We need a six-axis collaborative robot arm with a camera at the wrist and a two-finger gripper. Our integrators want to put it beside people who load machines and pack parts, with no fence. We expect to build about 400 a year. It has to reach 900 mm from the shoulder axis to the tool flange, with 15 kg on the flange, tools included. Camera and gripper fitted, I want it under 40 kg, so two people can lift it in.

It must notice a touch anywhere along the arm, and people should be able to lead it by hand from the wrist. Lightly loaded and stretched out, the tool should sweep at 2 m/s, and it should come back to a point within ±0.05 mm. The base and tool axes need at least 300° either way, with no cables along the outside of the arm that can snag. The gripper is for parts 20 to 30 mm wide and up to 1 kg. The camera has to stay put when someone swaps the tool.

The arm stands on the cell's steel floor plate: four tapped M8 holes on a 155 mm square, and two 5 mm dowels at (76, 55) and (-76, -55) from the centre. The tool flange is ISO 9409-1-50-4-M6. The cabinet gives 48 V through one cable, 390 W in typical work and 10 A, or 20 A for under a second, plus two stop channels. Either channel must take the drives off within 0.1 s and leave the arm held. The arm itself needs IP54. The camera and gripper only work in the dry, so IP40 will do there.

## Design

**What the shoulder has to hold**

The worst case is the arm stretched out level. The payload is 15 × 9.81 = 147 N at 0.9 m, so 132 Nm at the shoulder. I estimate the moving links at 21 kg, with a moment of 9 kg·m, which adds 88 Nm. J2 therefore holds about 220 Nm just standing still. The elbow sees 147 × 0.489 = 72 Nm plus about 27 Nm of its own links, say 99 Nm. J5 sees 147 × 0.121 = 18 Nm, and more when the load sits out in a gripper.

I split the 900 mm into 411 from shoulder to elbow, 368 to the wrist and 121 to the flange. The upper arm runs beside the shoulder column and the forearm comes back inward, so J4 lies only 34.5 mm beside J1. The forearm casting bends out by 138 mm to reach J5's side. That puts J6 in line with J4 when the wrist is straight, and the full 900 mm counts.

For the reducers I compare planetary and strain wave gears. A planetary with 3 arcminutes of play would let the tool wander 0.8 mm at 900 mm, against the 0.05 mm allowed. So all six joints get hat-type strain wave gears, 100:1, with their own crossed roller bearings. Size 25 may average only 140 Nm, so J2 needs size 32, which may average 281. Size 17 stops at 51 Nm, so the elbow needs size 25. J4 to J6 take size 17. J1 uses the same size 32 drive as J2, which leaves three drive sizes for six joints.

The frameless motors are rated 3.6, 1.8 and 0.7 Nm. Through 100:1 at 70% efficiency they give 252, 126 and 49 Nm, and I rate the joints at 250, 125 and 45 Nm. J2's static load asks 220 / 70 = 3.1 Nm of its motor, about 16 kPa in the air gap. The motor is shut in and uncooled, so that needs a heat run. The brakes act on the motor shafts: 5 Nm becomes 500 Nm at the shoulder, 3.2 becomes 320 Nm at the elbow, and 0.7 becomes 70 Nm at the wrist.

**Feeling a touch**

Motor current would be the simplest measure of outside force. But if gear friction drifts by a tenth of J2's 220 Nm, that hides 24 N at the tool. I put a spoked torque sensor after each gear instead, turned and milled from 7075-T6, with foil gauges on every second spoke. The turning seam's lip seal runs on the gear side of the spokes, so its drag isn't read as a push. The spokes also carry the joint's tilting moment. They taper from hub to rim with no step at their roots, because that moment reverses as the axis turns.

The joint is screwed to the sensor's rim from under its cap, down wells beside the motor. At J1 and J2, eight M5 at 9 Nm clamp about 9 kN each. With friction of 0.15 on a 132 mm circle they pass 8 × 9 × 0.15 × 66 = 710 Nm, against a 345 Nm peak.

**Links**

Each housing holds a gear chamber, a web, a motor sleeve and a side port. The hollow widens behind its mouths, where a steel core couldn't be drawn, and milling it from solid would remove most of the block. Sand casting round a core suits the shape and 400 arms a year. A356 walls of 4 to 5 mm keep the mass down. Seats and bores are then milled and the skin painted. The forearm and base are cast the same way.

The upper arm could be one long casting with both housings. I prefer a separate 6061 tube, since each joint then stays a unit that can be run in on the bench. The tube is 100 mm outside and 88.9 mm inside. A 60 mm tube with the same wall would bend five times as much. Each end has sixteen radial M5 screws. A 345 Nm peak asks at most 2 × 345 / (16 × 0.0455) = 950 N of one screw. At 6.5 Nm each clamps about 6.5 kN, which holds about 980 N if friction is 0.15. That is barely enough, and J1's peak can bend the tube sideways at the same time: up to 1.41 × 950 = 1,340 N, which would slip. Before release the spigots must be bonded as well, and the joint wants a slip test.

The forearm's waist is about 59 mm across with a 4.5 mm wall. The payload bends it with 147 × 0.246 = 36 Nm, under 4 MPa, so stiffness and casting set its wall, not strength.

The caps are moulded in PC-ABS, each on a sponge gasket squeezed from 1.2 to 0.8 mm. Their screws sit just below the seam, so a cap comes off without disturbing the joint.

**Wires through joints that turn**

With no cables outside, everything goes through hollow shafts: 22 mm bores in the large joints and 15 mm in the wrist, each with a 0.5 mm PTFE liner. A drive board under each cap means only supply, data, stop and brake-release lines pass from joint to joint. The wires are fine-stranded and held on both sides of each joint. The torque sensors' leads in J4 to J6 are worked hardest: 360° over 125 mm is about 2,900° a metre each way.

Each joint has one encoder on the motor shaft and one on a tube that comes back from the output, both read by one board. A milled heat sink carries both boards and sends the inverter's heat through four posts to the end shield and casting.

**Wrist tools**

The camera sits between flange and gripper and repeats the ISO face on its front. The tool's M6 screws run through it into the flange. Two M3 screws of its own hold it while tools are changed. Five guiding keys sit in the J6 cap, and two M8 sockets at the flange give 24 V and signals.

The gripper has two steel racks on one pinion of 8 mm pitch radius. Its 2.2 Nm motor gives 137 N a jaw before friction, and I count on 90 N. The fingers open to 38 mm and close to 18 mm.

**Building and mending it**

Each joint is built along its own axis, run in, and set on its torque sensor. One chain grows from the base through J1 and J2, the other from the flange back to J3, and the tube joins them. The plugs pass the bores, so the harnesses that run through them are made and tested beforehand. To change a joint, the cap comes off, the leads are unplugged, their ties cut and the well screws undone. The sensor stays on its link. Whatever hangs on the joint's side port has to be unscrewed too, and at J2 and J3 the tube's bond must be broken.

**Where it stands against the brief**

- Reach: met, 411 + 368 + 121 = 900 mm.
- 15 kg at the flange: met on static torque at every axis; J2 is closest, at 220 of 250 Nm. With all 15 kg at the fingertips, 167 mm further out, J2 needs about 245 of 250 Nm, J3 about 124 of 125, and J4 and J5 about 44 of 45 in their worst poses, so almost nothing is left, and the links must be weighed first. Motor heat is to be tested.
- Mass: 34.6 kg as drawn, with camera and gripper; the gripper's 1.2 kg is an estimate. The force sensor, the wrist cover and the gripper's plates and strips asked for below must together stay under the 40 - 34.6 = 5.4 kg that are left, which is to be checked once all are chosen.
- Speed: met, J1 at 150°/s gives 2.36 m/s at 900 mm, against 2.
- Power: one ten-pole connector takes the cabinet's single cable, so that is met; 390 W typical is to be tested. Rated torque at top speed would take 250 × 2.62 = 655 W at J2 alone, against a steady 480 W from the cable. The controller must keep the two apart.
- Repeatability and leading by hand: to be tested.
- Touch anywhere along the arm: missed in part. The sensors feel only torque about the joints' axes, so a push on the shoulder column aimed straight at J1's axis goes unnoticed. How light a touch they feel elsewhere is to be tested. Before release the base must get a three-direction force sensor under its foot, which feels such a push too and fits the same floor plate. Whether it picks out a light push while the arm swings needs a test as well.
- Beside people with no fence: not shown. The cell first needs a risk assessment, with contact forces measured to ISO/TS 15066 and the speeds set by them.
- Travel: met, ±360° at base and tool, against 300°. There are no hard stops, so the controller must keep count of the turns, and each sensor board stores them.
- Cables: met on the links, where none runs outside. The short camera and gripper leads are exposed at the wrist and could still snag. Before release they need a smooth cover that still lets the gripper be unplugged for a tool change. Its weight counts toward the 15 kg on the flange. The model still lacks both this cover and the force sensor under the base.
- Stop within 0.1 s: to be tested. I aim for 70 ms, by a separate path for each channel. The brakes are rated above the static load at every joint.
- Gripper: met for 20 to 30 mm parts. Two jaws at 90 N with friction of 0.2 hold 36 N, against 10 N for 1 kg. It can't hold the arm's full payload.
- Camera stays on through a tool change: met. Its own two M3 screws reach 5.5 mm into the flange and carry its 0.35 kg.
- Floor plate and tool flange: met, with M8 holes on a 155 mm square, 5 mm dowel holes at (76, 55) and (-76, -55), and four M6 on a 50 mm circle round a 31.5 mm recess.
- IP54 for the arm, bolted down with a tool on, and IP40 at the camera: to be tested.
- IP40 at the gripper: missed. It must keep out a 1 mm wire, but the jaw slots are 6.4 mm wide and open beyond the jaws. They need end plates, and strips that slide with the jaws.

Two weak spots remain. J2's 220 Nm is above the 178 Nm at which the gear reaches its nominal life, so constant work at full stretch roughly halves that life. J3 is over as well, at 99 Nm against 87. Both lives must be worked out in hours before release, for a duty the buyer has yet to give; if they fall short, the gears must grow. The wires through J4 to J6 and the sensor spokes both need an endurance run.

design.py (build123d, millimetres) builds the pieces and their assembly, and ends with product, the parts list, where each made piece names the folder of its shop programs. Its other words: bodies: what moves as one, the first standing still; joins: how the copies of a body hold; joints: a tree, each at 0 in the pose drawn; stops: copies that meet at the end of a range; couples: gears, screws, belts and cables; order: each copy with the way it comes from, and how far; show: about six seconds of the product at work; stands: false if it is held, hung or bolted down; mounted: what a wall, door or bench holds; part_of: the larger machine; carries: the load of its use; yearly: how many are made in a year; spec: the ratings, loads, sizes and flows of such a product; drives: what moves each axis; tools: tool points with their payload; harnesses: wires and cables with their ends, holds and runs, cut to length. Part 1 of 4:

FILE: design.py
"""Six-axis collaborative arm, 900 mm reach and 15 kg payload, with wrist camera and two-finger gripper."""

import functools
from math import acos, cos, degrees, dist, hypot, pi, radians, sin, tan
from types import SimpleNamespace as Sizes

from build123d import *


# ---------------------------------------------------------------- axes
SHOULDER_HEIGHT, UPPER_ARM, FOREARM, WRIST_TO_FLANGE = 152.5, 411, 368, 121
POSE = {1: 32, 2: 31.5, 3: 4, 4: -17.5, 5: -3, 6: 6}

# ---------------------------------------------------------------- skin
# A joint's frame: z along its axis from the output seam to the cap, x toward its side port.
# A ring of the skin is (height on the axis, radius, shift toward the port, slant in degrees).
# barrel: rings up to the cap's seam; dome: rings from there to the crown's step; crown: (height, radius) of the flat;
# tongue: (half width, lowest point) of the recess down the cap's back.
LARGE_SKIN = dict(barrel=[(0, 80.5, 0, 0), (14, 81, 0, 0), (32, 83, 0, 1), (80, 84.5, 0, 10), (125, 83.5, 0, 18), (157, 81.5, -1, 23)],
                  dome=[(174, 77.5, 0, 21), (193, 69, 0, 14), (208, 57.5, 0, 8)], crown=(221, 40), tongue=(15, 141), wall=5)
WRIST_SKIN = dict(barrel=[(0, 50, 0, 0), (12, 50.5, 0, 0), (27, 52.5, 0, 1), (56, 54.5, 0, 10), (81, 54.5, 0, 18), (100, 52.5, -1, 23)],
                  dome=[(115, 50, -1, 20), (135, 44, -1, 13), (151, 34.5, -1, 8)], crown=(159, 23), tongue=(10, 90), wall=4.5)
SKIN = {
    # port: (height of its axis, distance of its face, its radius); shield: how far the port's boss wraps round, in degrees
    1: Sizes(**LARGE_SKIN, port=(97.5, 90, 80.5), shield=76),
    2: Sizes(**LARGE_SKIN, port=(96, 106, 75), shield=68),
    3: Sizes(barrel=[(0, 63.5, 0, 0), (12, 64, 0, 0), (27, 66.5, 0, 1), (65, 68.5, 0, 10), (97, 68, 0, 20), (119, 65.5, -1, 26)],
             dome=[(135, 62, 0, 22), (153, 55.5, 0, 14), (166, 46, 0, 8)], crown=(176, 31), tongue=(13, 103), wall=4.5, port=(77, 84, 62.5), shield=72),
    4: Sizes(barrel=[(0, 47, 0, 0), (12, 48, 0, 0), (31, 50, 0, 2), (64, 53, 0, 16), (95, 52.5, 0, 29), (122, 50, -2.5, 38)],
             dome=[(135, 47.5, -3, 31), (150, 42, -3, 20), (164, 35, -2, 9)], crown=(173, 22), tongue=(10, 98), wall=4, port=(91, 74.5, 63.5), shield=78),
    5: Sizes(**WRIST_SKIN, port=(65, 68, 48), shield=72),
    6: Sizes(**WRIST_SKIN, port=(65, 73, 50), shield=76),
}
CROWN_SLANT, CROWN_STEP, SHIELD_STEP, SEAM_GAP = 5, 1.3, 2, 0.6
CROWN_DISH = 1.2  # how deep the crown is dished inside its rim
MARK_WIDE, MARK_LONG, MARK_RUN_OUT = 1.6, 3, 3  # the notches on both sides of a seam, which line up at the axis's zero
BASE_HEIGHT = SHOULDER_HEIGHT - SKIN[1].port[0]
FOOT_HALF, FOOT_THICK, FOOT_PITCH, FOOT_LOBE, FOOT_ROUND = 89, 14, 155, 15, 2.5
FOOT_NOTCH = (5, 3, 4)  # under two opposite corners: wide, deep, high
TUBE_D = 100
TUBE_LENGTH = UPPER_ARM - SKIN[2].port[1] - SKIN[3].port[1]
COLLAR = {2: [(75, 0), (74, 10), (55, 34)], 3: [(62.5, 0), (60.5, 15), (54, 22)]}  # (radius, height) up the outside
FOREARM_LENGTH = FOREARM - SKIN[4].port[0] - SKIN[5].port[1]
FOREARM_OFFSET = SKIN[6].port[1] + SKIN[5].port[0]
# the forearm's sections: (way along the roll axis, offset from it, tilt, radius in the bend's plane, radius across)
FOREARM_ROWS = [(0, 0, 0, 47, 47), (23, 2.5, 8, 44, 44.5), (54, 20, 30, 39, 40), (88, 56, 47, 33.5, 35), (122, 95, 47, 30, 31.5), (152, 123, 37, 29.5, 31),
                (176, 135, 16, 32, 32.5), (193, 137.5, 3, 38, 38), (FOREARM_LENGTH - 5, FOREARM_OFFSET, 0, 46, 46), (FOREARM_LENGTH, FOREARM_OFFSET, 0, 48, 48)]
FLANGE_LENGTH = WRIST_TO_FLANGE - SKIN[6].port[0]

# ---------------------------------------------------------------- drives
# Shaft, brake, encoders and boards come in two classes. journal, race, bearing_d: the rotor bearings; end, flats: the shaft's driving ends; nose: its land for the inner seal;
# tracks: mean radii of the motor's and the output's code ring; post: the thread of the heat sink's posts; table: x and y limits of its face under the inverter, where the thermal pad lies;
# clip: the wave generator's DIN 471 circlip (its groove's diameter and width, its thickness and breadth, the shaft beyond the groove);
# wells: the angles at which a driver reaches the screws that hold the joint on its torque sensor; preload: the wave spring (waves, thickness, free height, newtons).
CLASS = {
    "L": Sizes(journal=35, race=38.5, bearing_d=47, seal_d=42, end=33, flats=31.6, nose=30, nose_seal_d=37, code_seat=31, bore=27, rotor_seat=38,
               tube_d=26, tube_bore=22, tube_end=25, tube_bearing_d=32, brake_h=20, tracks=(28.8, 18.4), encoder_half=35, encoder_screw=(33, 27),
               post=5, post_pcd=94, table=(2, 18.5, -47.5, -11), pad_long=24, board_d=98, board_flat=38, spacer_pcd=90, gauge_d=68, gauge_pcd=60,
               spacer_angles=(75, 285, 165), clip=(31.3, 1.6, 1.5, 3.7, 2.6), wells=(0, 30, 90, 150, 180, 210, 270, 330), cover_screw=3, preload=(6, 0.5, 1.6, 280)),
    "S": Sizes(journal=25, race=28.8, bearing_d=37, seal_d=32, end=24, flats=22.6, nose=22, nose_seal_d=28, code_seat=22, bore=19, rotor_seat=28,
               tube_d=18, tube_bore=15, tube_end=17, tube_bearing_d=23, brake_h=15, tracks=(24.3, 13.5), encoder_half=26.5, encoder_screw=(25, 21),
               post=3, post_pcd=70, table=(1, 14.5, -37.3, -11), pad_long=18, board_d=80, board_flat=29, spacer_pcd=70, gauge_d=49, gauge_pcd=41,
               spacer_angles=(75, 285, 180), clip=(22.9, 1.3, 1.2, 3, 1.7), wells=(30, 90, 150, 210, 270, 330), cover_screw=2.5, preload=(4, 0.4, 1.9, 95)),
}
BEARING_WIDTH, TUBE_BEARING_WIDTH, SEAL_WIDTH, PILOT, SHIELD_THICK, BOARD, RATIO = 7, 4, 4, 3, 6, 1.6, 100
FIT, BOND, PRESS, LEAD_IN = 0.04, 0.06, 0.05, 0.4  # play of a pilot, gap of a bonded seat, interference (all on the diameter); chamfer
TRUE_FIT, STATOR_FIT, TUBE_FIT, LINK_FIT = 0.02, 0.1, 0.06, 0.12  # play of what centres the reducer, of the stator, of the arm's tube, and of the large pilots between links
BEARING_PRESS, TUBE_END_PRESS, SHIELD_PRESS, DOWEL_PRESS, SEAL_PRESS = 0.015, 0.012, 0.02, 0.02, 0.25  # on the diameter
LIP_PRESS, SPRING_PRESS = 0.5, 0.2  # how far a seal's lip and a wave spring are drawn into what they press on
CORD, CORD_SQUEEZED, WINDING_GAP = 2, 1.6, 2.5  # the O-ring that clamps the stator; from the web to the windings
GEAR_SCREWS, RING_SCREWS, KEY_ANGLE, RIM_DOWEL_ANGLE = 12, 16, 165, 15
COVER_LIP, COVER_PILOT, COVER_CORD, COVER_GROOVE = (1.1, 1.5), 1.5, 1, (1.6, 0.75)  # the output cover's lip round the sensor (wall, height), its pilot in the reducer, its O-ring and groove (wide, deep)
SEAL_CONE, SEAL_BODY, SEAM_SEAT = (2, 2.8), 3.7, 6  # the 20 degree lead-in for a lip (under size, long); a seal's height; the floor of the seam seal's seat
RIM_GAP, RIM_GASKET = 2, (3, 3)  # under a torque sensor's rim; the sponge that is squeezed into it (wide, thick)
SLEEVE_NECK, BARB, LINER, LINER_FLARE = 6, 0.35, 0.5, 1.4  # the cable sleeve snaps into its sensor's hub; the wall of the cable tube's liner, and how much wider its flared end is than the bore
GAUGE_ROOM, BRIDGE_THICK, BOARD_GAP, BRIDGE_GAP, CODE_ROOM, BOARD_HOLE = 6, 1.52, 8, 15, 10, 20
GAUGE, GAUGE_ANGLES, GAUGE_BOARD = (6, 3.4, 0.2), (22.5, 112.5, 202.5, 292.5), 1  # a foil gauge: long, wide, thick with its cement; on every second spoke
TIE_SLOT, TIE_ROOM = (1.4, 3.2, 2.2), (8, 1.6)  # two slots in a sensor board for its lead's tie (wide, long, off the middle), and the pocket under them (diameter, depth)
COVER_ROOF, TUBE_SEAT, NOSE_SEAL_AT = 5, (7, 14), 16  # all heights over the sensor's hub
CODE_SEAT, CODE_TOP, CODE_WIDE = 4.5, 7, 7.5  # over the brake; the readers hang 0.5 over the rings
SINK_RELIEF, SINK_SEAT, SINK_WEB, THERMAL_PAD, SINK_NOTCH = 0.5, 1.3, 4.5, 1, (8, 11, 6.5)  # the notch for the encoders' socket: deep, from y, corner radius
BRIDGE_BEND, BRIDGE_TONGUE = 1.6, 7
EAR_ANGLES, BRAKE_ANGLES, POST_ANGLES = (45, 135, 225, 315), (30, 150, 270), (60, 120, 240, 300)
LANES = Sizes(encoder=20.5, bus=6, motor=-10, brake=-22)  # y at which each lead passes the boards' flat edge


def polar(r, angle):
    return r * cos(radians(angle)), r * sin(radians(angle))


def drive(**given):
    """A drive's catalogue sizes, and the heights of its stack above the output seam."""
    d = Sizes(**given, **vars(CLASS[given["kind"]]))
    d.gear_z = d.hub + GAUGE_ROOM
    d.race_top = d.gear_z + d.flange + d.bearing
    d.gear_top = d.race_top + 1 + d.ring
    d.cam_z, d.cam_stop = d.race_top - 0.5, d.gear_top - 2
    d.cam_seat = d.cam_z - d.clip[1] - d.clip[4]
    d.nose_z = d.hub + NOSE_SEAL_AT - 1
    d.web_top = d.gear_top + d.web
    d.ring_sink = d.gear_screw - 0.6
    d.front_bearing = d.gear_top + 1.5 + SEAL_WIDTH
    d.stack_z = d.web_top + WINDING_GAP + d.turns
    d.stack_top = d.stack_z + d.stack
    d.sleeve_top = d.stack_top + d.turns + 1
    d.brake_z = d.sleeve_top + SHIELD_THICK
    d.rear_bearing = d.brake_z - 3 - BEARING_WIDTH
    d.brake_top = d.brake_z + d.brake_h
    d.sink_z = d.brake_top + CODE_ROOM
    d.encoder_z = d.sink_z - BOARD
    d.board_z = d.sink_z + BOARD_GAP
    d.bridge_z = d.board_z + BOARD + BRIDGE_GAP
    d.tube_top = d.sink_z + SINK_SEAT + TUBE_BEARING_WIDTH
    d.sleeve_r = d.stator_d / 2 + d.sleeve
    d.key_at = polar(d.stator_d / 2, KEY_ANGLE)
    d.land_d, d.seam_d, d.flange_bore = d.gear_d + SEAL_CONE[0], d.gear_d + 9, d.ring_d + 4
    d.cord_d = d.flange_bore + 2 * COVER_CORD
    d.cover_angles = [angle for angle in range(0, 360, 360 // GEAR_SCREWS) if angle not in d.wells]
    return d


DRIVE = {
    32: drive(kind="L", gear_d=142, gear_pcd=132, ring_d=110, ring_pcd=100, gear_screw=5, brake_d=83.5, brake_pcd=76, flange=4, bearing=23, ring=14, cup_d=82, web=11,
              hub=15, hub_d=80, hub_pcd=62, hub_screw=8, pilot=40, rim_d=120, window=16, spoke=7, stator_d=115, stack=26, turns=7, rotor_d=70, ear_pcd=126, ear_screw=4, sleeve=3.5, well=9.5),
    25: drive(kind="L", gear_d=110, gear_pcd=102, ring_d=85, ring_pcd=77, gear_screw=4, brake_d=78, brake_pcd=71, flange=3.5, bearing=19.5, ring=10, cup_d=64, web=9,
              hub=12, hub_d=67, hub_pcd=52, hub_screw=6, pilot=38, rim_d=92, window=10, spoke=5.5, stator_d=94, stack=18, turns=6, rotor_d=56, ear_pcd=103, ear_screw=4, sleeve=4.5, well=9),
    17: drive(kind="S", gear_d=80, gear_pcd=74, ring_d=60, ring_pcd=54, gear_screw=3, brake_d=60, brake_pcd=54, flange=3, bearing=16, ring=6.5, cup_d=44, web=8.5,
              hub=9, hub_d=48, hub_pcd=37, hub_screw=5, pilot=26, rim_d=66, window=7.5, spoke=6, stator_d=68, stack=13, turns=5, rotor_d=40, ear_pcd=77, ear_screw=3, sleeve=4.5, well=7),
}
GEAR = {1: 32, 2: 32, 3: 25, 4: 17, 5: 17, 6: 17}
ON_PORT = {1: 2, 4: 3, 6: 5}  # the joint whose output is screwed to a housing's port

# ---------------------------------------------------------------- covers, links and tool
CAP_WALL, CAP_SCREW_ANGLES, CAP_SCREW_DROP = 3, (80, 135, 225, 280), 6.5
GASKET, GASKET_FREE = 0.8, 1.2  # the gap under a cap, and the sponge that is squeezed into it
TAB_WIDTH, TAB_THICK, TAB_INSET, TAB_TIP, SEAT_WIDTH = 10, 2.1, 2.5, 6, 18
COLLAR_RECESS, CAP_RECESS = (6.2, 2), (6.8, 0.3)  # (diameter, depth) for the screws' heads
STEP_HIGH, SPIGOT_HIGH, TUBE_BORE, TUBE_SCREWS, TUBE_SCREW_AT, COLLAR_WALL, COLLAR_SCREW_AT, COLLAR_SCREW_OFF = 7.5, 32, 91, 16, 14.5, 3.2, 4.6, 5.5
TUBE_SPOT, TUBE_KEY, TUBE_KEY_AT = (10, 0.4), 4, 10.5  # the screws' spot faces (diameter, depth); the pin that clocks the tube
WRIST_PCD, WRIST_PILOT, WRIST_GRIP, WRIST_POCKET = 76, 60, 7, (20, 11.4, 2.1)  # the pocket: long, wide, corner radius
BASE_WALL, BASE_DECK, COVER_D, COVER_PCD, SHEET, SOCKET_Z, SOCKET_FACE, FOOT_SEAT = 6, 8, 160, 148, 1.52, 34, 90, 8
FLANGE_D, FLANGE_BORE, CARRIER_THICK, LIGHT_HIGH, PLATE_THICK, PLATE_PCD, TOOL_SOCKET_Z, TOOL_SOCKET_FACE, FLANGE_BOARD_Z = 88, 67, 5, 7, 10, 74.5, -32, 42.5, -15
ISO_BOSS, ISO_RECESS, ISO_PCD, ISO_DEEP, ISO_SPIGOT = 63, 31.5, 50, 6, 5  # ISO 9409-1-50-4-M6, on the flange and again on the camera
TOOL_PIN, TOOL_PIN_PROUD, CAMERA_PIN_HOLE = 12, 5, 11.5
FLANGE_BOARD_D, FLANGE_BOARD_PCD, FLANGE_BOARD_HOLE = 65, 56, 12
FOOT_BOLT_LENGTH, FOOT_WASHER = 20, 1.6  # M8
KEY_D, KEY_PCD, PAD_D, PAD_Z, PAD_THICK, PAD_SCREWS = 9, 25, 43, 150.5, 3, [(0, 16.5), (0, -16.5)]
PAD_SQUEEZE = 0.45  # of the key pad's rim, which seals the key holes
LAMP_PCD, LAMP_ANGLES, PIPE_D = 56, (348, 258, 168, 78), 3  # the light ring's lamps and their light pipes
CAMERA_WIDE, CAMERA_LONG, CAMERA_THICK, CAMERA_RING, CAMERA_BOSS, CAMERA_BACK, CAMERA_HEAD, CAMERA_ARCH = 92, 132, 25.6, 20, 22, 5, 55, 2.5
LENS_Y, LAMP_X, LAMP_D, LENS_D, CAMERA_BOARD_Z, CAMERA_FLOOR, NET_Y, NET_Z = 69.5, 14.5, 14, 8, 13, 19.6, 49, 11.5
CAMERA_LEAD, CAMERA_LEAD_HOLE, BACK_FLOOR, PROCESSOR, PROCESSOR_Y = (-20, 67), 6, 1.6, (28, 16, 6), 68.5
ADAPTER_D, GRIPPER_D, GRIPPER_FOOT, NECK_Z, JAW_HOUSING_Z, JAW_FLOOR, GIB_Z, GRIPPER_FACE = 78, 80, 46, 62, 104, 109, 116, 124
OVAL, NECK = (80, 64, 26), (48, 64, 8)  # long, wide, corner radius
JAW_Y, JAW_RIB, JAW_BACK, JAW_ENDS, JAW_STROKE, JAW_PROUD, MODULE, PINION_TEETH = 13.5, 6, 19, (-28, 16), 10, 0.4, 0.8, 20
FINGER_LONG, FINGER_FOOT, FINGER_GAP, FINGER_WIDE, GRIP_MOTOR_D, GRIP_MOTOR_LONG = 43, 5, 38, 20, 32, 50

# ISO metric screws: pitch, clearance hole, head diameter, counterbore, key
METRIC = {2: (0.4, 2.4, 3.8, 4.3, 1.5), 2.5: (0.45, 2.9, 4.5, 5, 2), 3: (0.5, 3.4, 5.5, 6, 2.5), 4: (0.7, 4.5, 7, 7.6, 3), 5: (0.8, 5.5, 8.5, 9.2, 4),
          6: (1, 6.6, 10, 11, 5), 8: (1.25, 9, 13, 14, 6)}


# ---------------------------------------------------------------- frames
def frame(origin, x, z):
    return Location(Plane(origin, x, z))


def port_of(n):
    """On the face of a housing's side port: z points out of it, x toward the cap."""
    return frame((SKIN[n].port[1], 0, SKIN[n].port[0]), (0, 0, 1), (1, 0, 0))


def spin(angle):
    return Rot(0, 0, angle)


FLIP = Rot(180, 0, 0)
TURN = {1: 180 - POSE[1], 2: POSE[2], 3: POSE[2] + POSE[3] - 270, 4: 90 - POSE[4], 5: -90 - POSE[5], 6: -POSE[6]}
AT, OUT = {}, {}  # each joint's housing, and its output side
OUT[1] = Pos(0, 0, BASE_HEIGHT) * spin(90)
AT[1] = OUT[1] * spin(TURN[1])
OUT[2] = AT[1] * port_of(1)
AT[2] = OUT[2] * spin(TURN[2])
TUBE_AT = AT[2] * port_of(2)
AT[3] = TUBE_AT * Pos(0, 0, TUBE_LENGTH) * FLIP * port_of(3).inverse()
OUT[3] = AT[3] * spin(-TURN[3])
AT[4] = OUT[3] * port_of(4).inverse()
OUT[4] = AT[4] * spin(-TURN[4])
WRIST_END = Pos(FOREARM_OFFSET, 0, -FOREARM_LENGTH)
AT[5] = OUT[4] * WRIST_END * port_of(5).inverse()
OUT[5] = AT[5] * spin(-TURN[5])
AT[6] = OUT[5] * port_of(6).inverse()
OUT[6] = AT[6] * spin(-TURN[6])
TOOL_AT = OUT[6] * Pos(0, 0, -FLANGE_LENGTH) * FLIP * spin(90)  # z out of the flange, y toward the camera's head


# ---------------------------------------------------------------- features
UP = (Align.CENTER, Align.CENTER, Align.MIN)
CUT = Mode.SUBTRACT


def circle_of(pcd, count, first=0):
    return [polar(pcd / 2, first + 360 * k / count) for k in range(count)]


def corners(x, y):
    return [(x, y), (-x, y), (-x, -y), (x, -y)]


def around(pcd, angles):
    return [polar(pcd / 2, angle) for angle in angles]


def eased(profile, size=LEAD_IN, side=1):
    """An outline of (radius, z) with a chamfer on each outside corner; side -1 for the outline of a hollow."""
    turn = side * sum(a[0] * b[1] - b[0] * a[1] for a, b in zip(profile, profile[1:] + profile[:1]))
    out = []
    for a, p, b in zip(profile[-1:] + profile, profile, profile[1:] + profile[:1]):
        bend = ((p[0] - a[0]) * (b[1] - p[1]) - (p[1] - a[1]) * (b[0] - p[0])) / dist(a, p) / dist(p, b)
        if p[0] > 0 and bend * turn > 0 and abs(bend) > 0.95:
            cut = min(size, 0.4 * dist(a, p), 0.4 * dist(p, b))
            out += [tuple(u + (v - u) * cut / dist(p, q) for u, v in zip(p, q)) for q in (a, b)]
        else:
            out.append(p)
    return out


def steps(*rows):
    """One side of a turned outline, from rows of (diameter, from z, to z)."""
    return [(d / 2, z) for d, *ends in rows for z in ends]


def turned(profile, mode=Mode.ADD, at=Location()):
    face = Face(Wire.make_polygon([(r, 0, z) for r, z in profile]))
    revolve(at * face, Axis(at.position, at.z_axis.direction), mode=mode)


def ring(bore, d, z0, z1):
    turned(eased(steps((d, z0, z1), (bore, z1, z0))))


def rounds(d, z0, z1, spots=((0, 0),), mode=Mode.ADD, at=Location()):
    with Locations(*[at * Pos(x, y, min(z0, z1)) for x, y in spots]):
        Cylinder(d / 2, abs(z1 - z0), align=UP, mode=mode)


def bores(d, z0, z1, spots=((0, 0),), at=Location()):
    rounds(d, z0, z1, spots, CUT, at)


def block(x0, x1, y0, y1, z0, z1, radius=0, mode=Mode.ADD, at=Location()):
    with BuildSketch(Plane(at * Pos((x0 + x1) / 2, (y0 + y1) / 2, z0))) as outline:
        RectangleRounded(abs(x1 - x0), abs(y1 - y0), radius) if radius else Rectangle(abs(x1 - x0), abs(y1 - y0))
    extrude(outline.sketch, z1 - z0, mode=mode)


def holes(name, at, spots, d, deep, through=False, tap=0, ream=False, sink=None, cone=False, above=0, pointed=False):
    """A pattern of holes down from the plane `at`. tap: the pitch; sink: (diameter, depth) of a counterbore; cone: its floor is countersunk;
    above: metal that stands over the plane; pointed: it ends in the drill's point."""
    return Sizes(name=name, at=at, spots=spots, d=d, deep=deep, through=through, tap=tap, ream=ream, sink=sink, cone=cone, above=above, pointed=pointed)


def tapped(name, at, spots, size, deep, through=False):
    return holes(name, at, spots, size, deep, through, tap=METRIC[size][0])


def clear(name, at, spots, size, deep, sunk=None, above=0):
    return holes(name, at, spots, METRIC[size][1], deep, True, sink=None if sunk is None else (METRIC[size][3], sunk), above=above)


def hole_profile(h):
    low = -h.deep - 0.5 * h.through
    if h.cone:
        wide, sunk = h.sink
        side = [*steps((wide, h.above, -sunk - 0.4)), (wide / 2 - 1, -sunk - 1), *steps((h.d, (h.d - wide) / 2 - sunk, low))]
    elif h.sink:
        side = steps((h.sink[0], h.above, -h.sink[1]), (h.d, -h.sink[1], low))
    else:
        side = steps((h.d, h.above, low))
    if h.tap:
        side += steps((round(h.d - h.tap + 0.001, 1 if h.d > 3 else 2), low, -h.deep - 3 * h.tap))
    return [(0, h.above), *side, (0, side[-1][1] - 0.3 * h.d * h.pointed)]


def drilled(patterns):
    cuts = []
    for h in patterns:
        hole = Solid.revolve(Face(Wire.make_polygon([(r, 0, z) for r, z in hole_profile(h)])), 360, Axis.Z)
        cuts += [h.at * Pos(x, y) * hole for x, y in h.spots]
    add(cuts, mode=CUT)


def top(z):
    return Pos(0, 0, z)


def under(z):
    return Pos(0, 0, z) * FLIP


def radial(r, angle, z):
    """z points outward, x up."""
    return spin(angle) * frame((r, 0, z), (0, 0, 1), (1, 0, 0))


def zero_marks(at, r):
    """Two notches in the rim of the face `at`."""
    with BuildSketch(Plane(at)) as marks:
        with PolarLocations(r + MARK_RUN_OUT / 2, 2):
            SlotCenterToCenter(MARK_RUN_OUT, MARK_WIDE)
    extrude(marks.sketch, -MARK_LONG, mode=CUT)


# ---------------------------------------------------------------- sculpted bodies
def ring_plane(z, r, shift, slant):
    return Plane((shift, 0, z + shift * tan(radians(slant))), (cos(radians(slant)), 0, sin(radians(slant))), (-sin(radians(slant)), 0, cos(radians(slant))))


def ring_point(row, angle, inset=0):
    z, r, shift, slant = row
    x, y = polar(r - inset, angle)
    return Vector(x + shift, y, z + (x + shift) * tan(radians(slant)))


def loop(points):
    return Wire([Edge.make_spline(points, periodic=True, parameters=list(range(len(points) + 1)))])


def lofted(rings, inset=0, start=180, ruled=False):
    return Solid.make_loft([loop([ring_point(row, start + 15 * k, inset) for k in range(24)]) for row in rings], ruled)


def on_barrel(n, angle, z, proud=0):
    """The point of a housing's barrel at that angle from its port and that height."""
    line = [ring_point(row, angle, -proud) for row in SKIN[n].barrel]
    a, b = next(((a, b) for a, b in zip(line, line[1:]) if b.Z >= z), line[-2:])
    return a + (b - a) * ((z - a.Z) / (b.Z - a.Z))


def shield_point(n, turn, inset, proud):
    """A point on the edge of the shield with which the port's boss wraps round the barrel."""
    skin = SKIN[n]
    across, up = sin(radians(turn)), cos(radians(turn))
    full = (abs(across) ** 5 + abs(up) ** 5) ** (-1 / 5)
    angle = (skin.shield - degrees(inset / skin.barrel[3][1])) * across * full
    half = ring_point(skin.barrel[-1], angle).Z - skin.port[0] - 1.5
    if up < 0:
        half -= max(0, ring_point(skin.barrel[-1], 0).Z - 2 * skin.port[0] + 7)
    return on_barrel(n, angle, skin.port[0] + (half - inset * 0.6) * up * full, proud)


def port_boss(n, stock=0):
    height, reach, radius = SKIN[n].port
    turns = [180 + 10 * k for k in range(36)]
    *mouth, root = ([Vector(x, r * sin(radians(t)), height + r * cos(radians(t))) for t in turns] for x, r in [(reach + stock, radius)] * bool(stock) + [(reach, radius), (0, 20)])
    edge = [[shield_point(n, t, inset, proud) for t in turns] for inset, proud in ((4, SHIELD_STEP), (2, SHIELD_STEP - 0.7), (-0.5, -1))]
    return Solid.make_loft([loop(points) for points in (*mouth, *edge, root)], ruled=True)


@functools.cache
def housing_skin(n):
    return lofted(SKIN[n].barrel).fuse(port_boss(n))


def crown_rings(n):
    """The rounded edge between the cap's step and its flat."""
    (z, r, shift, slant), (high, flat) = SKIN[n].dome[-1], SKIN[n].crown
    z, r = z + 1, r - 0.8 - CROWN_STEP
    return [(z, r, shift, slant), (z + (high - z) * 0.72, r + (flat - r) * 0.5, shift, CROWN_SLANT + 0.5), (high, flat, shift, CROWN_SLANT)]


def crown_dish(n):
    """J6's crown is flat, for its keys."""
    return CROWN_DISH * (n != 6)


@functools.cache
def cap_skin(n):
    skin = SKIN[n]
    rings, (half, low) = [skin.barrel[-1]] + skin.dome, skin.tongue
    lip, wide = ring_point(rings[-1], 180).Z, rings[-1][1]
    with BuildSketch(Plane.YZ.offset(-5)) as tongue:
        with BuildLine():
            for way in (1, -1):
                Bezier(*[(way * y, z) for y, z in ((half, low + half), (half * 1.1, lip - wide * 0.25), (half * 1.3, lip - wide * 0.13), (wide * 0.85, lip + wide * 0.13))])
            Polyline(*[(way * wide * 0.85, lip + wide * up) for way, up in ((1, 0.13), (1, 0.6), (-1, 0.6), (-1, 0.13))])
            ThreePointArc((half, low + half), (0, low + 0.5), (-half, low + half))
        make_face()
    shell = lofted(rings, 0, 0).cut(Solid.extrude(tongue.sketch.face(), (-120, 0, 0)))
    z, r, shift, slant = rings[-1]
    floor = lofted([(rings[0][0] + 3, *rings[0][1:]), *rings[1:-1], (z + 1, r - 0.8, shift, slant)], CROWN_STEP, 0)
    crown, (high, flat) = lofted(crown_rings(n), 0, 0), skin.crown
    if deep := crown_dish(n):
        crown = crown.cut(lofted([(high - deep * down, flat * wide, shift, CROWN_SLANT) for down, wide in ((1, 0.7), (0.6, 0.85), (-0.3, 1))], 0, 0))
    return shell.fuse(floor).fuse(crown).solid()


def forearm_ring(row, inset=0):
    way, offset, tilt, high, wide = row
    place = Pos(offset, 0, -way) * Rot(0, -tilt, 0)
    return loop([(place * Pos((high - inset) * cos(radians(15 * k)), (wide - inset) * sin(radians(15 * k)))).position for k in range(24)])


@functools.cache
def forearm_skin():
    return Solid.make_loft([forearm_ring(row) for row in FOREARM_ROWS])


# ---------------------------------------------------------------- cast links
def link_holes(n, face):
    """Where the hub of joint n's torque sensor is screwed and dowelled to a link."""
    size, at = GEAR[n], face * spin(TURN[n])
    d = DRIVE[size]
    return [tapped("link screws", at, circle_of(d.hub_pcd, 8, 22.5), d.hub_screw, link_wall(size), True),
            holes("dowel", at, [(0, d.hub_pcd / 2)], 3 - DOWEL_PRESS, 7.5, ream=True)]


def link_wall(size):
    return 2 * DRIVE[size].hub_screw


def pilot_bore(d, deep):
    return [(0, 1), (d / 2 + LEAD_IN, 1), (d / 2 + LEAD_IN, 0), (d / 2, -LEAD_IN), (d / 2, -deep), (0, -deep)]


def port_sizes(n):
    """The bore of a housing's port, and the diameter and thickness of the pad round it."""
    if n in (2, 3):
        return TUBE_BORE - 16, TUBE_D, 7
    if n == 5:
        return WRIST_PILOT, 2 * SKIN[5].port[2], 11
    size = GEAR[ON_PORT[n]]
    return DRIVE[size].pilot, DRIVE[size].hub_d + 2, link_wall(size)


def cap_screw_frames(n):
    """On the flat seats inside the housing's rim, against which the cap's tabs are screwed."""
    points = [ring_point(SKIN[n].barrel[-1], angle, TAB_INSET) for angle in CAP_SCREW_ANGLES]
    return [Pos(p.X, p.Y) * radial(0, angle, p.Z - CAP_SCREW_DROP) for p, angle in zip(points, CAP_SCREW_ANGLES)]


def collar_screw_frames(n):
    return [Pos(0, way * COLLAR_SCREW_OFF) * radial(COLLAR[n][0][0] - 0.7, angle, COLLAR_SCREW_AT) for way in (1, -1) for angle in (0, 180)]


def tube_screw_frames(r, z):
    return [radial(r, 360 * (k + 0.5) / TUBE_SCREWS, z) for k in range(TUBE_SCREWS)]


def step_radius(n):
    return COLLAR[n][0][0] - COLLAR_WALL - 0.8


def wells_in_sleeve(d):
    """In the smaller joints the wells run down bosses on the stator's sleeve; in the large ones beside it."""
    return d.gear_pcd - d.well < 2 * d.sleeve_r


def housing_holes(n):
    d, port, centre = DRIVE[GEAR[n]], port_of(n), [(0, 0)]
    rear = [clear("ring screws", top(d.web_top), circle_of(d.ring_pcd, RING_SCREWS), d.gear_screw, d.web, d.ring_sink)]
    key = [holes("stator's key", top(d.sleeve_top), [d.key_at], 3, d.sleeve_top - d.stack_top + 10)]
    jig = [holes("cap screw", at * top(TAB_INSET), centre, 3.4, TAB_INSET, True, sink=CAP_RECESS, cone=True, above=4) for at in cap_screw_frames(n)]
    jig.append(tapped("end shield screws", top(d.sleeve_top), around(d.ear_pcd, EAR_ANGLES), d.ear_screw, 2.5 * d.ear_screw))
    mouth = d.sleeve_top if wells_in_sleeve(d) else d.gear_top + 8
    wells = [holes("wells", top(mouth), around(d.gear_pcd, d.wells), d.well, mouth - d.gear_top + PILOT, True, above=2)]
    if wells_in_sleeve(d):  # where a well grazes the stator's seat, a hole takes its feather edges off
        wells.insert(0, holes("wells' reliefs", top(d.sleeve_top), around(d.stator_d, d.wells), METRIC[d.gear_screw][2], d.sleeve_top - d.stack_z, pointed=True))
    side = []
    if n in (2, 3):
        jig += [tapped("tube screw", port * at, centre, 5, 8, True) for at in tube_screw_frames(TUBE_BORE / 2, TUBE_SCREW_AT)]
        jig += [tapped("collar screw", port * at * top(-COLLAR_WALL), centre, 3, 7.5) for at in collar_screw_frames(n)]
        jig.append(holes("tube's key", port * radial(TUBE_BORE / 2, 0, TUBE_KEY_AT), centre, TUBE_KEY - DOWEL_PRESS, 8, True, ream=True))
    elif n == 5:
        side = [tapped("forearm screws", port, circle_of(WRIST_PCD, 8, 22.5), 4, 11, True), holes("dowel", port, [(WRIST_PCD / 2, 0)], 3 - DOWEL_PRESS, 7.5, ream=True)]
    else:
        side = link_holes(ON_PORT[n], port)
    return Sizes(wells=wells, key=key, rear=rear, side=side, jig=jig)


def front_seats(d):
    """(diameter, from z, to z) of the seam seal's seat, the mouth and the rigid ring's pilot."""
    return [(d.seam_d, SEAM_GAP, SEAM_SEAT), (d.gear_d + 3, SEAM_SEAT, 9), (d.ring_d, d.gear_top - PILOT, d.gear_top)]


def rear_seats(d):
    """(diameter, from z, to z) of the stator's seat, the room for its windings, and the seats of front bearing and shaft seal."""
    seal = d.front_bearing - SEAL_WIDTH
    return [(d.stator_d, d.sleeve_top, d.stack_z), (d.stator_d - 3, d.stack_z, d.web_top), (d.bearing_d + TRUE_FIT, d.front_bearing + BEARING_WIDTH, d.front_bearing),
            (d.seal_d, d.front_bearing, seal), (d.journal + 3, seal, d.gear_top)]


def housing_room(n, stock=0):
    """The cored hollow: gear chamber, port, and motor chamber round the web, the stator's sleeve and its four ribs."""
    skin, d, (bore, pad, thick) = SKIN[n], DRIVE[GEAR[n]], port_sizes(n)
    seam, boss, mouth = skin.barrel[-1], d.bearing_d / 2 + 3.5, skin.port[2] - skin.wall - 1
    with BuildPart() as room:
        add(lofted([(9, *skin.barrel[1][1:]), *skin.barrel[2:], (seam[0] + 8, seam[1] - 0.5, *seam[2:])], skin.wall))
        turned([(0, -7), (mouth - 3, -7), (mouth, -10), (min(mouth, skin.barrel[3][1] - skin.wall - 7), 20 - skin.port[1]), (0, 20 - skin.port[1])], at=port_of(n))
        if thick > 7:
            turned([(0, 0), (pad / 2 + 6, 0), (pad / 2, -thick), (0, -thick)], CUT, port_of(n))
        rounds(bore - 2 * stock * (n not in (2, 3)), -thick - 1, SPIGOT_HIGH + 8, at=port_of(n))
        low, inner, floor, high = d.gear_top - PILOT, d.stator_d / 2 - 1.5 - stock, d.web_top + stock, d.front_bearing + BEARING_WIDTH + stock
        hole = d.journal / 2 + 1.5 - stock
        turned([(hole, d.gear_top - stock), (d.ring_d / 2 - stock, d.gear_top - stock), (d.ring_d / 2 - stock, low), (skin.port[1] - 4, low), (skin.port[1] - 4, low + 7), (d.sleeve_r + 2, low + 7),
                (d.sleeve_r, low + 10), (d.sleeve_r, d.sleeve_top + stock), (inner, d.sleeve_top + stock), (inner, floor), (boss + stock, floor), (boss + stock, high), (hole, high)], CUT)
        for angle in EAR_ANGLES:
            block(d.sleeve_r - 2, 100, -2.5, 2.5, low + 1, d.sleeve_top - 8, mode=CUT, at=spin(angle))
        bores(d.ear_screw + 6, low + 1, d.sleeve_top + stock, around(d.ear_pcd + 1, EAR_ANGLES))
        if wells_in_sleeve(d):
            bores(d.well + 4.6, low + 1, d.sleeve_top + stock, around(d.gear_pcd, d.wells))
            turned(steps((2 * inner, floor, d.brake_z), (2 * inner - 4, d.brake_z, floor)))
        rounds(d.gear_d + 3 - 2 * stock, -8, 10)
    return room.solids().sort_by(SortBy.VOLUME)[-1]


def spigot_profile(n):
    return eased([(0, -2), *steps((2 * step_radius(n), -2, STEP_HIGH), (TUBE_BORE - TUBE_FIT, STEP_HIGH, SPIGOT_HIGH)), (0, SPIGOT_HIGH)])


def housing(n):
    d = DRIVE[GEAR[n]]
    room, found = housing_room(n), housing_holes(n)
    with BuildPart() as part:
        add(housing_skin(n))
        if n in (2, 3):
            turned(spigot_profile(n), at=port_of(n))
        add(room, mode=CUT)
        bores(200, -1, SEAM_GAP)
        for size, z0, z1 in front_seats(d)[::2]:
            turned(pilot_bore(size, z1 - z0), CUT, under(z0))
        for size, z0, z1 in (rear_seats(d)[k] for k in (0, 2, 3)):
            turned(pilot_bore(size, z0 - z1), CUT, top(z0))
        if n not in (2, 3):
            turned(pilot_bore(port_sizes(n)[0], port_sizes(n)[2] + 0.5), CUT, port_of(n))
        zero_marks(port_of(n), SKIN[n].port[2])
        zero_marks(under(SEAM_GAP), SKIN[n].barrel[0][1])
        with BuildSketch(*[Plane(at * Rot(0, 90, 0) * Pos(4, 0, -TAB_TIP - 0.5)) for at in cap_screw_frames(n)]):
            RectangleRounded(8, SEAT_WIDTH, 3.5)
        extrude(amount=32, mode=CUT)
        drilled(found.wells + found.key + found.rear + found.side + found.jig)
    return part.part


def make_j1_housing():
    return housing(1)


def make_j2_housing():
    return housing(2)


def make_j3_housing():
    return housing(3)


def make_j4_housing():
    return housing(4)


def make_j5_housing():
    return housing(5)


def make_j6_housing():
    return housing(6)


def foot_outline(inset, z):
    """A square with a round lobe at each corner."""
    half, side, lobe, edges = FOOT_PITCH / 2, FOOT_HALF - inset, FOOT_LOBE - inset, []
    start, middle, end = [(half + x, half + y, z) for x, y in (polar(lobe, -25), polar(lobe, 45), polar(lobe, 115))]
    quarter = [Edge.make_line((side, 12 - half, z), (side, half - 12, z)), Edge.make_tangent_arc((side, half - 12, z), (0, 1, 0), start),
               Edge.make_three_point_arc(start, middle, end), Edge.make_tangent_arc((half - 12, side, z), (1, 0, 0), end)]
    for angle in (0, 90, 180, 270):
        edges += [edge.rotate(Axis.Z, angle) for edge in quarter]
    return Wire(edges)


def base_body(stock=0):
    neck = SKIN[1].barrel[0][1]
    with BuildPart() as part:
        with BuildSketch(Plane.XZ) as side:
            Polygon((0, -stock), (130, -stock), (130, FOOT_THICK - 2), (neck + 4, FOOT_THICK + 4), (neck, BASE_HEIGHT + stock), (0, BASE_HEIGHT + stock), align=None)
            fillet([v for v in side.vertices() if abs(v.X - neck - 4) < 0.01], 12)
        revolve(axis=Axis.Z)
        add(Solid.make_loft([foot_outline(-0.2, -6), foot_outline(2, 60)], True), mode=Mode.INTERSECT)
        for z, less in ((-stock, 0), (BASE_HEIGHT - 3, 2.4)):  # the connector's pad
            with BuildSketch(Plane.XY.offset(z)):
                with Locations((0, SOCKET_FACE - 10)):
                    RectangleRounded(46 - less, 26 - less, 5)
        loft()
        low = [edge for edge in part.edges() if all(FOOT_THICK - 2 < v.Z < FOOT_THICK + 6 for v in edge.vertices())]
        fillet([edge for edge in low if edge.geom_type != GeomType.CIRCLE], FOOT_ROUND)
    return part.part


def base_room():
    inner, pad, deck, low = SKIN[1].barrel[0][1] - BASE_WALL, DRIVE[32].hub_d / 2 + 2, BASE_HEIGHT - BASE_DECK, BASE_HEIGHT - link_wall(32)
    with BuildPart() as room:
        turned([(0, -5), (inner + 2.5, -5), (inner + 0.5, deck - 4), (inner - 3.5, deck), (pad + 6, deck), (pad, low), (0, low)])
        for x, y in circle_of(COVER_PCD, 4, 45):
            turned([(0, -6), (6, -6), (7.2, deck + 1), (0, deck + 1)], CUT, Pos(x, y))
        for (x, y, z), r in ((EARTH_AT, 6), (CLIP_AT, 3.5)):
            turned([(0, z), (r, z), (r + 0.7, deck + 1), (0, deck + 1)], CUT, Pos(x, y))
    return room.part


EARTH_AT, CLIP_AT, SOCKET_DEEP = (-44, 38, 22), (8, 44, 31.5), 18
FOOT_SPOTS = corners(FOOT_PITCH / 2, FOOT_PITCH / 2)
SOCKET_AT = radial(SOCKET_FACE, 90, SOCKET_Z)
SOCKET_SPOTS = corners(14, 10)


def base_holes():
    return Sizes(top=link_holes(1, OUT[1]) + [holes("foot bolts", top(FOOT_SEAT), FOOT_SPOTS, 9, FOOT_SEAT, True, sink=(19, 0), above=10)],
                 bottom=[tapped("cover screws", under(4), circle_of(COVER_PCD, 4, 45), 3, 7), holes("floor dowels", under(0), [(-76, 55), (76, -55)], 5, 7, ream=True),
                         tapped("earth screw", under(EARTH_AT[2]), [(EARTH_AT[0], -EARTH_AT[1])], 4, 9), tapped("tie mount", Pos(*CLIP_AT) * FLIP, [(0, 0)], 3, 6)],
                 back=[holes("connector", SOCKET_AT, [(0, 0)], 20, 16.5, True), tapped("connector screws", SOCKET_AT, SOCKET_SPOTS, 3, 7)])


def foot_notch_radius():
    """From the axis to the centre of a notch's round end."""
    return hypot(*FOOT_SPOTS[0]) + FOOT_LOBE - FOOT_NOTCH[1] + FOOT_NOTCH[0] / 2


def make_base():
    found = base_holes()
    with BuildPart() as part:
        add(base_body())
        add(base_room(), mode=CUT)
        block(-50, 50, -50, 50, 0, 5, mode=CUT, at=SOCKET_AT)
        turned(pilot_bore(DRIVE[32].pilot, 20), CUT, top(BASE_HEIGHT))
        bores(COVER_D + 1, 0, 4)
        with BuildSketch():
            with PolarLocations(foot_notch_radius() + FOOT_NOTCH[0], 2, 135):
                SlotCenterToCenter(2 * FOOT_NOTCH[0], FOOT_NOTCH[0])
        extrude(amount=FOOT_NOTCH[2], mode=CUT)
        zero_marks(OUT[1], SKIN[1].barrel[0][1])
        drilled(found.top + found.bottom + found.back)
    return part.part


def make_base_cover():
    with BuildPart() as part:
        rounds(COVER_D, 0, SHEET)
        bores(3.4, 0, SHEET, circle_of(COVER_PCD, 4, 45))
    return part.part


def forearm_room():
    first, wall, mouth = (link_wall(17), 0.5, 0, 45.5, 45.5), 4.5, WRIST_PILOT / 2 + 0.5
    return Solid.make_loft([forearm_ring(row, wall) for row in (first, *FOREARM_ROWS[1:7], (*FOREARM_ROWS[7][:3], mouth + 0.5, mouth + 0.5),
                                                                  (FOREARM_LENGTH + 8, FOREARM_OFFSET, 0, mouth, mouth))])


def forearm_holes():
    return Sizes(elbow=link_holes(4, top(0)), wrist=[holes("dowel", WRIST_END * FLIP, [(WRIST_PCD / 2, 0)], 3, 5, ream=True),
                                                      clear("wrist screws", WRIST_END * FLIP, circle_of(WRIST_PCD, 8, 22.5), 4, WRIST_GRIP)])


def wrist_pocket_frames():
    """On the middle of each screw pocket's floor."""
    return [WRIST_END * radial(WRIST_PCD / 2 - 3.7, 22.5 + 45 * k, WRIST_GRIP + WRIST_POCKET[0] / 2) for k in range(8)]


def wrist_spigot():
    return eased([(0, 1), *steps((WRIST_PILOT - LINK_FIT, 1, -PILOT)), (0, -PILOT)])


def make_forearm():
    found = forearm_holes()
    with BuildPart() as part:
        add(forearm_skin())
        turned(wrist_spigot(), at=WRIST_END)
        add(forearm_room(), mode=CUT)
        turned(pilot_bore(DRIVE[17].pilot, link_wall(17) + 1), CUT)
        zero_marks(top(0), FOREARM_ROWS[0][3])
        for at in wrist_pocket_frames():
            with BuildSketch(Plane(at)):
                RectangleRounded(*WRIST_POCKET)
            extrude(amount=14, mode=CUT)
        drilled(found.elbow + found.wrist)
    return part.part


def arm_tube_profile():
    return eased(steps((TUBE_D, STEP_HIGH, TUBE_LENGTH - STEP_HIGH), (TUBE_BORE, TUBE_LENGTH - STEP_HIGH, TUBE_LENGTH - SPIGOT_HIGH - 2),
                       (88.9, TUBE_LENGTH - SPIGOT_HIGH - 2, SPIGOT_HIGH + 2), (TUBE_BORE, SPIGOT_HIGH + 2, STEP_HIGH)))


def arm_tube_holes():
    """A pair at each angle."""
    return [holes("tube screws", at, [(TUBE_SCREW_AT, 0), (TUBE_LENGTH - TUBE_SCREW_AT, 0)], METRIC[5][1], 5, True, sink=TUBE_SPOT) for at in tube_screw_frames(TUBE_D / 2, 0)]


def make_arm_tube():
    with BuildPart() as part:
        turned(arm_tube_profile())
        drilled(arm_tube_holes())
        with BuildSketch(Plane(radial(TUBE_D / 2, 0, 0))):  # a slot for each key pin
            with Locations((0, 0), (TUBE_LENGTH, 0)):
                SlotCenterToCenter(2 * TUBE_KEY_AT + 1, TUBE_KEY + TRUE_FIT)
        extrude(amount=-5, mode=CUT)
    return part.part


# ---------------------------------------------------------------- covers
def seam_plane(n, lift=0):
    return ring_plane(*SKIN[n].barrel[-1]).offset(lift)


def cap_room(n, wall=CAP_WALL):
    (z, r, shift, slant), dome, (high, flat) = SKIN[n].barrel[-1], SKIN[n].dome, SKIN[n].crown
    rings = [(z - 1, r - wall, shift, slant)] + [(row[0] - drop * wall, row[1] - wall * more, *row[2:]) for row, drop, more in zip(dome, (0.2, 0.45, 0.7), (1, 0.95, 1.05))]
    return lofted(rings + [(high - wall * 0.9 - crown_dish(n) * 0.75, flat, dome[-1][2], CROWN_SLANT)], 0, 0)


def cap_tab(at):
    """A tongue that runs down from the dome to its seat in the housing."""
    sections = [[(x, y * half, z) for y, z in ((-1, outer), (1, outer), (1, inner), (-1, inner))]
                for x, half, outer, inner in ((-TAB_TIP, TAB_WIDTH / 2, -0.12, -TAB_THICK), (65, TAB_WIDTH / 2 + 1, 0.5, -TAB_THICK - 0.8))]
    return Solid.make_loft([at * Wire.make_polygon(points) for points in sections], True)


def cap_holes(n):
    return [holes("insert", at, [(0, 0)], 3.9, TAB_THICK, True) for at in cap_screw_frames(n)]


KEY_SPOTS = [(0, 0)] + circle_of(KEY_PCD, 4, 45)


def cap_tabs(n):
    """Each tab's root in the dome, and its blade below the seam."""
    inside, seam, tabs = cap_room(n, CAP_WALL - 1), seam_plane(n, GASKET), []
    for at in cap_screw_frames(n):
        tabs += [cap_tab(at).split(seam).intersect(inside).solid(), cap_tab(at).split(seam, Keep.BOTTOM)]
    return tabs


def pins(spots, r0, r1, z, high):
    return [Solid.make_cone(r0, r1, high, Plane((x, y, z))) for x, y in spots]


def key_pad_seat():  # in J6's cap, for the hand-guiding keys
    low, r = PAD_Z + PAD_THICK - PAD_SQUEEZE, PAD_D / 2
    rib = Solid.revolve(Face(Wire.make_polygon([(r - 1.3, 0, low), (r - 0.1, 0, low), (r + 0.2, 0, low + 12), (r - 1.6, 0, low + 12)])), 360, Axis.Z)
    bosses = pins(PAD_SCREWS, 2.6, 2.7, PAD_Z, 4) + pins(PAD_SCREWS, 4.1, 4.3, low, 12)  # the board stops on the tips; shoulders and rib squeeze the pad
    return Sizes(bosses=[rib.fuse(*bosses).intersect(cap_room(6, CAP_WALL - 1)).solid()], pilots=pins(PAD_SCREWS, 0.9, 0.82, PAD_Z, 6.4), keys=pins(KEY_SPOTS, KEY_D / 2 + 0.5, KEY_D / 2 + 0.2, PAD_Z, 12))


def cap_moulding(n):
    tabs, seat = cap_tabs(n), key_pad_seat()
    with BuildPart() as part:
        add(cap_skin(n))
        split(bisect_by=seam_plane(n, GASKET))
        add(cap_room(n), mode=CUT)
        add(tabs)
        if n == 6:
            add(seat.bosses)
            add(seat.pilots + seat.keys, mode=CUT)
    return part.part


def cap(n):
    with BuildPart() as part:
        add(cap_moulding(n))
        drilled(cap_holes(n))
    return part.part


def make_shoulder_cap():
    return cap(1)


def make_j3_cap():
    return cap(3)


def make_j4_cap():
    return cap(4)


def make_j5_cap():
    return cap(5)


def make_j6_cap():
    return cap(6)


def gasket(n):
    _, r, _, slant = SKIN[n].barrel[-1]
    with BuildPart() as part:
        with BuildSketch():
            for inset, mode in ((0.45, Mode.ADD), (2.25, CUT)):
                Ellipse((r - inset) / cos(radians(slant)), r - inset, mode=mode)
        extrude(amount=GASKET_FREE)
    return part.part


def make_shoulder_gasket():
    return gasket(1)


def make_j3_gasket():
    return gasket(3)


def make_j4_gasket():
    return gasket(4)


def make_wrist_gasket():
    return gasket(5)


def collar_profile(n):
    (r0, _), (r1, z1), (r2, z2) = COLLAR[n]
    seat, neck = step_radius(n) + 0.05, TUBE_D / 2 + 0.3
    return [(r0, 0.2), (r1, z1), (r2 + 1, z2 - 1), (r2 - 1, z2), (neck, z2), (neck + 0.1, z2 - 2.4), (r2 - 1.6, z2 - 2.6), (r1 - 3.3, z1 - 1), (seat, STEP_HIGH), (seat + 0.15, 0.2)]

def collar_holes(n):
    return [holes("collar screw", at, [(0, 0)], 3.4, COLLAR_WALL + 1, True, sink=COLLAR_RECESS, above=1) for at in collar_screw_frames(n)[:2]]


def collar_moulding(n):
    with BuildPart() as part:
        turned(collar_profile(n), at=spin(-90))
        split(bisect_by=Plane((0, 0.1, 0), z_dir=(0, 1, -0.01)))
    return part.part


def collar_half(n):
    with BuildPart() as part:
        add(collar_moulding(n))
        drilled(collar_holes(n))
    return part.part


def make_shoulder_collar():
    return collar_half(2)


def make_elbow_collar():
    return collar_half(3)


# ---------------------------------------------------------------- made pieces of a joint, all about the joint's axis
def sensor_profile(size):
    """The seam seal runs on the rim, on the reducer's side of the spokes, so that the gauges don't feel its drag.
    The spokes taper from the hub's face to the rim, with no notch at their roots."""
    d, barb = DRIVE[size], SLEEVE_NECK - PILOT
    step = d.hub - COVER_LIP[1] - 0.2
    return eased(steps((d.pilot - FIT, -PILOT, 0), (d.hub_d, 0), (d.rim_d, RIM_GAP), (d.land_d, RIM_GAP, step - SEAL_CONE[1]), (d.gear_d - FIT, step, d.hub),
                       (d.tube_d + 3, d.hub, barb), (d.tube_d + 1, barb, -PILOT)))


def sensor_window(size):
    """The middle radius of the eight windows between the spokes, and half the angle between the centres of one's round ends."""
    d = DRIVE[size]
    r = (d.hub_d + d.rim_d) / 4
    return r, 22.5 - degrees((d.window + d.spoke) / 2 / r)


def sensor_holes(size):
    d = DRIVE[size]
    return [clear("link screws", top(d.hub), circle_of(d.hub_pcd, 8, 22.5), d.hub_screw, d.hub, d.hub_screw + 0.5),
            holes("dowel", top(d.hub), [(0, d.hub_pcd / 2)], 3, d.hub, True, ream=True),
            tapped("board screws", top(d.hub), circle_of(d.gauge_pcd, 2, 135), 2.5, d.hub, True),
            holes("room for the lead's tie", top(d.hub), [(-(d.tube_d + 3) / 2, 0)], *TIE_ROOM),
            tapped("joint screws", top(d.hub), around(d.gear_pcd, d.wells), d.gear_screw, d.hub - RIM_GAP, True),
            holes("joint's dowel", top(d.hub), around(d.gear_pcd, [RIM_DOWEL_ANGLE]), 3 - DOWEL_PRESS, d.hub - RIM_GAP, True, ream=True)]


def torque_sensor(size):
    d, (r, half) = DRIVE[size], sensor_window(size)
    with BuildPart() as part:
        turned(sensor_profile(size))
        with BuildSketch():
            with PolarLocations(0, 8):
                SlotArc(Edge.make_three_point_arc(polar(r, -half), (r, 0), polar(r, half)), d.window)
        extrude(amount=d.hub, mode=CUT)
        drilled(sensor_holes(size))
    return part.part


def rim_gasket(size):
    """Closes the gap between a sensor's rim and its link, which turn together."""
    d, (wide, thick) = DRIVE[size], RIM_GASKET
    with BuildPart() as part:
        rounds(d.gear_d, 0, thick)
        bores(d.gear_d - 2 * wide, 0, thick)
    return part.part


def output_cover_profile(size):
    """Shuts the grease in. It touches the torque sensor on its rim only, and carries the cable tube and the seal on the rotor shaft's nose."""
    d = DRIVE[size]
    lip, web = d.hub - COVER_LIP[1], d.gear_z + COVER_PILOT
    eaves, roof, seat, seat_top, seal = (d.hub + z for z in (2, COVER_ROOF, *TUBE_SEAT, NOSE_SEAL_AT))
    flare, end = seat - LINER - 0.1, seal + SEAL_BODY
    return eased(steps((d.gear_d + 2 * COVER_LIP[0], lip, d.gear_z), (d.flange_bore - FIT, d.gear_z, web), (d.nose_seal_d + 5, web, end),
                       (d.nose_seal_d, end, seal), (d.nose_seal_d - 3, seal, seat_top), (d.tube_d + 1, seat_top, seat), (d.tube_bore + LINER_FLARE + 0.2, seat, flare),
                       (d.tube_bore - 2 * LINER, flare, roof), (d.ring_d - 2, roof, eaves), (d.rim_d, eaves, d.hub), (d.gear_d, d.hub, lip)), 0.3)


def output_cover_holes(size):
    d = DRIVE[size]
    face, seen = under(d.hub), lambda angles: around(d.gear_pcd, [-angle for angle in angles])
    return [clear("joint screws", face, seen(d.wells), d.gear_screw, GAUGE_ROOM), clear("cover screws", face, seen(d.cover_angles), d.cover_screw, GAUGE_ROOM, d.cover_screw + 0.3),
            holes("joint's dowel", face, seen([RIM_DOWEL_ANGLE]), 3, GAUGE_ROOM, True, ream=True)]


def output_cover(size):
    d, (wide, deep) = DRIVE[size], COVER_GROOVE
    with BuildPart() as part:
        turned(output_cover_profile(size))
        turned(steps((d.cord_d + wide, d.gear_z - deep, d.gear_z), (d.cord_d - wide, d.gear_z, d.gear_z - deep)), CUT)
        drilled(output_cover_holes(size))
    return part.part


def cable_tube_profile(size):
    d = DRIVE[size]
    (foot, shoulder), seat = (d.hub + z for z in TUBE_SEAT), d.brake_top + CODE_SEAT
    return eased(steps((d.tube_d + 1 + PRESS, foot, shoulder), (d.tube_d, shoulder, seat), (d.tube_end + TUBE_END_PRESS, seat, d.tube_top), (d.tube_bore, d.tube_top, foot)), 0.3)


def cable_tube(size):
    with BuildPart() as part:
        turned(cable_tube_profile(size))
    return part.part


def cable_sleeve_profile(kind):
    r = (CLASS[kind].tube_d + 1) / 2
    return [(r + 0.6, -2), (r + 2.75, -2), (r + 2.75, 0), (r + BARB, 0), (r + BARB, SLEEVE_NECK + 0.6), (r - 0.3, 8), (r - 0.9, 8), (r - 1.2, 7.7), (r - 1.2, 0), (r - 0.7, -1.4)]


def sleeve_neck(kind):
    """(diameter, from z, to z) of the neck behind the barb."""
    return CLASS[kind].tube_d + 0.9, 0, SLEEVE_NECK


def cable_sleeve(kind):
    with BuildPart() as part:
        turned(cable_sleeve_profile(kind))
        turned(steps(sleeve_neck(kind), (40, SLEEVE_NECK, 0)), CUT)
    return part.part


def shaft_flats(size):
    """(from z, to z) of the flats for the wave generator and for the brake disc, each from the shaft's end inward. The first run out in a cone, which leads the wave generator on; it stops on their ends."""
    d = DRIVE[size]
    return (d.cam_seat - 0.75 * (d.end - d.nose), d.cam_stop), (d.brake_top + 4, d.brake_top - 9)


def clip_groove(size):
    """(diameter, from z, to z), to DIN 471."""
    d = DRIVE[size]
    return d.clip[0], d.cam_z - d.clip[1], d.cam_z


def rotor_shaft_profile(size, grinding=0):
    """A cone leads each seal's lip on to its land."""
    d, ((front, _), (rear, _)) = DRIVE[size], shaft_flats(size)
    collar, journal = d.front_bearing + BEARING_WIDTH, d.journal + BEARING_PRESS + grinding
    return eased(steps((d.nose - SEAL_CONE[0], d.nose_z), (d.nose + grinding, d.nose_z + SEAL_CONE[1], front), (d.end + grinding, d.cam_seat, d.gear_top - 0.5),
                       (journal, d.front_bearing - SEAL_WIDTH, collar), (d.rotor_seat, collar, collar + 0.7), (d.rotor_seat + 3, collar + 0.7, d.stack_z),
                       (d.rotor_seat + grinding, d.stack_z, d.rear_bearing), (journal, d.rear_bearing, d.brake_z - 2), (d.end + grinding, d.brake_z - 2, d.brake_top + 1),
                       (d.code_seat + grinding, d.brake_top + 1, rear), (d.bore, rear, d.nose_z)), 0.3)


def rotor_shaft(size):
    d, groove = DRIVE[size], clip_groove(size)
    with BuildPart() as part:
        turned(rotor_shaft_profile(size))
        turned(steps(groove, (d.journal, groove[2], groove[1])), CUT)
        for ends in shaft_flats(size):
            for angle in (0, 180):
                block(-15, 15, d.flats / 2, 25, min(ends), max(ends), mode=CUT, at=spin(angle))
    return part.part


def well_notches(size):
    """Slots, open to the rim, in what would stand over the wells."""
    d = DRIVE[size]
    with BuildSketch() as plan:
        with Locations(*[Pos(*polar(d.gear_pcd / 2 + 0.6, angle)) * spin(90 * round(angle / 90)) * Pos(8, 0) for angle in d.wells]):
            SlotCenterToCenter(16, METRIC[d.gear_screw][2] + 1.5)
    return plan.sketch


def smallest_of(kind):
    return min(size for size, d in DRIVE.items() if d.kind == kind)


def end_shield_sizes(size):
    """Outside diameter, the bearing boss's diameter, and x of the round end of the motor leads' notch."""
    d = DRIVE[size]
    return d.ear_pcd + d.ear_screw + 4.5, d.bearing_d + 7, d.stator_d / 2 - 4


def end_shield_holes(size):
    d = DRIVE[size]
    face = top(d.brake_z)
    return [clear("end shield screws", face, around(d.ear_pcd, EAR_ANGLES), d.ear_screw, SHIELD_THICK),
            tapped("brake", face, around(d.brake_pcd, BRAKE_ANGLES), 3, SHIELD_THICK + 2, True),
            tapped("heat sink's posts", face, around(d.post_pcd, POST_ANGLES), d.post, d.brake_z - d.stack_top - CORD_SQUEEZED, True)]


NOTCH_WIDE = 13


def end_shield_profile(size):
    """As turned: pilot and bearing seat in one chucking. The pilot's end squeezes the O-ring on the stator."""
    d = DRIVE[size]
    spigot, seat = d.stack_top + CORD_SQUEEZED, d.rear_bearing + BEARING_WIDTH + 1
    return eased(steps((d.stator_d + SHIELD_PRESS, spigot, d.sleeve_top), (end_shield_sizes(size)[0], d.sleeve_top, d.brake_z), (d.race + 2, d.brake_z, seat),
                       (d.bearing_d, seat, d.rear_bearing), (d.stator_d - 2 * CORD, d.rear_bearing, spigot)))
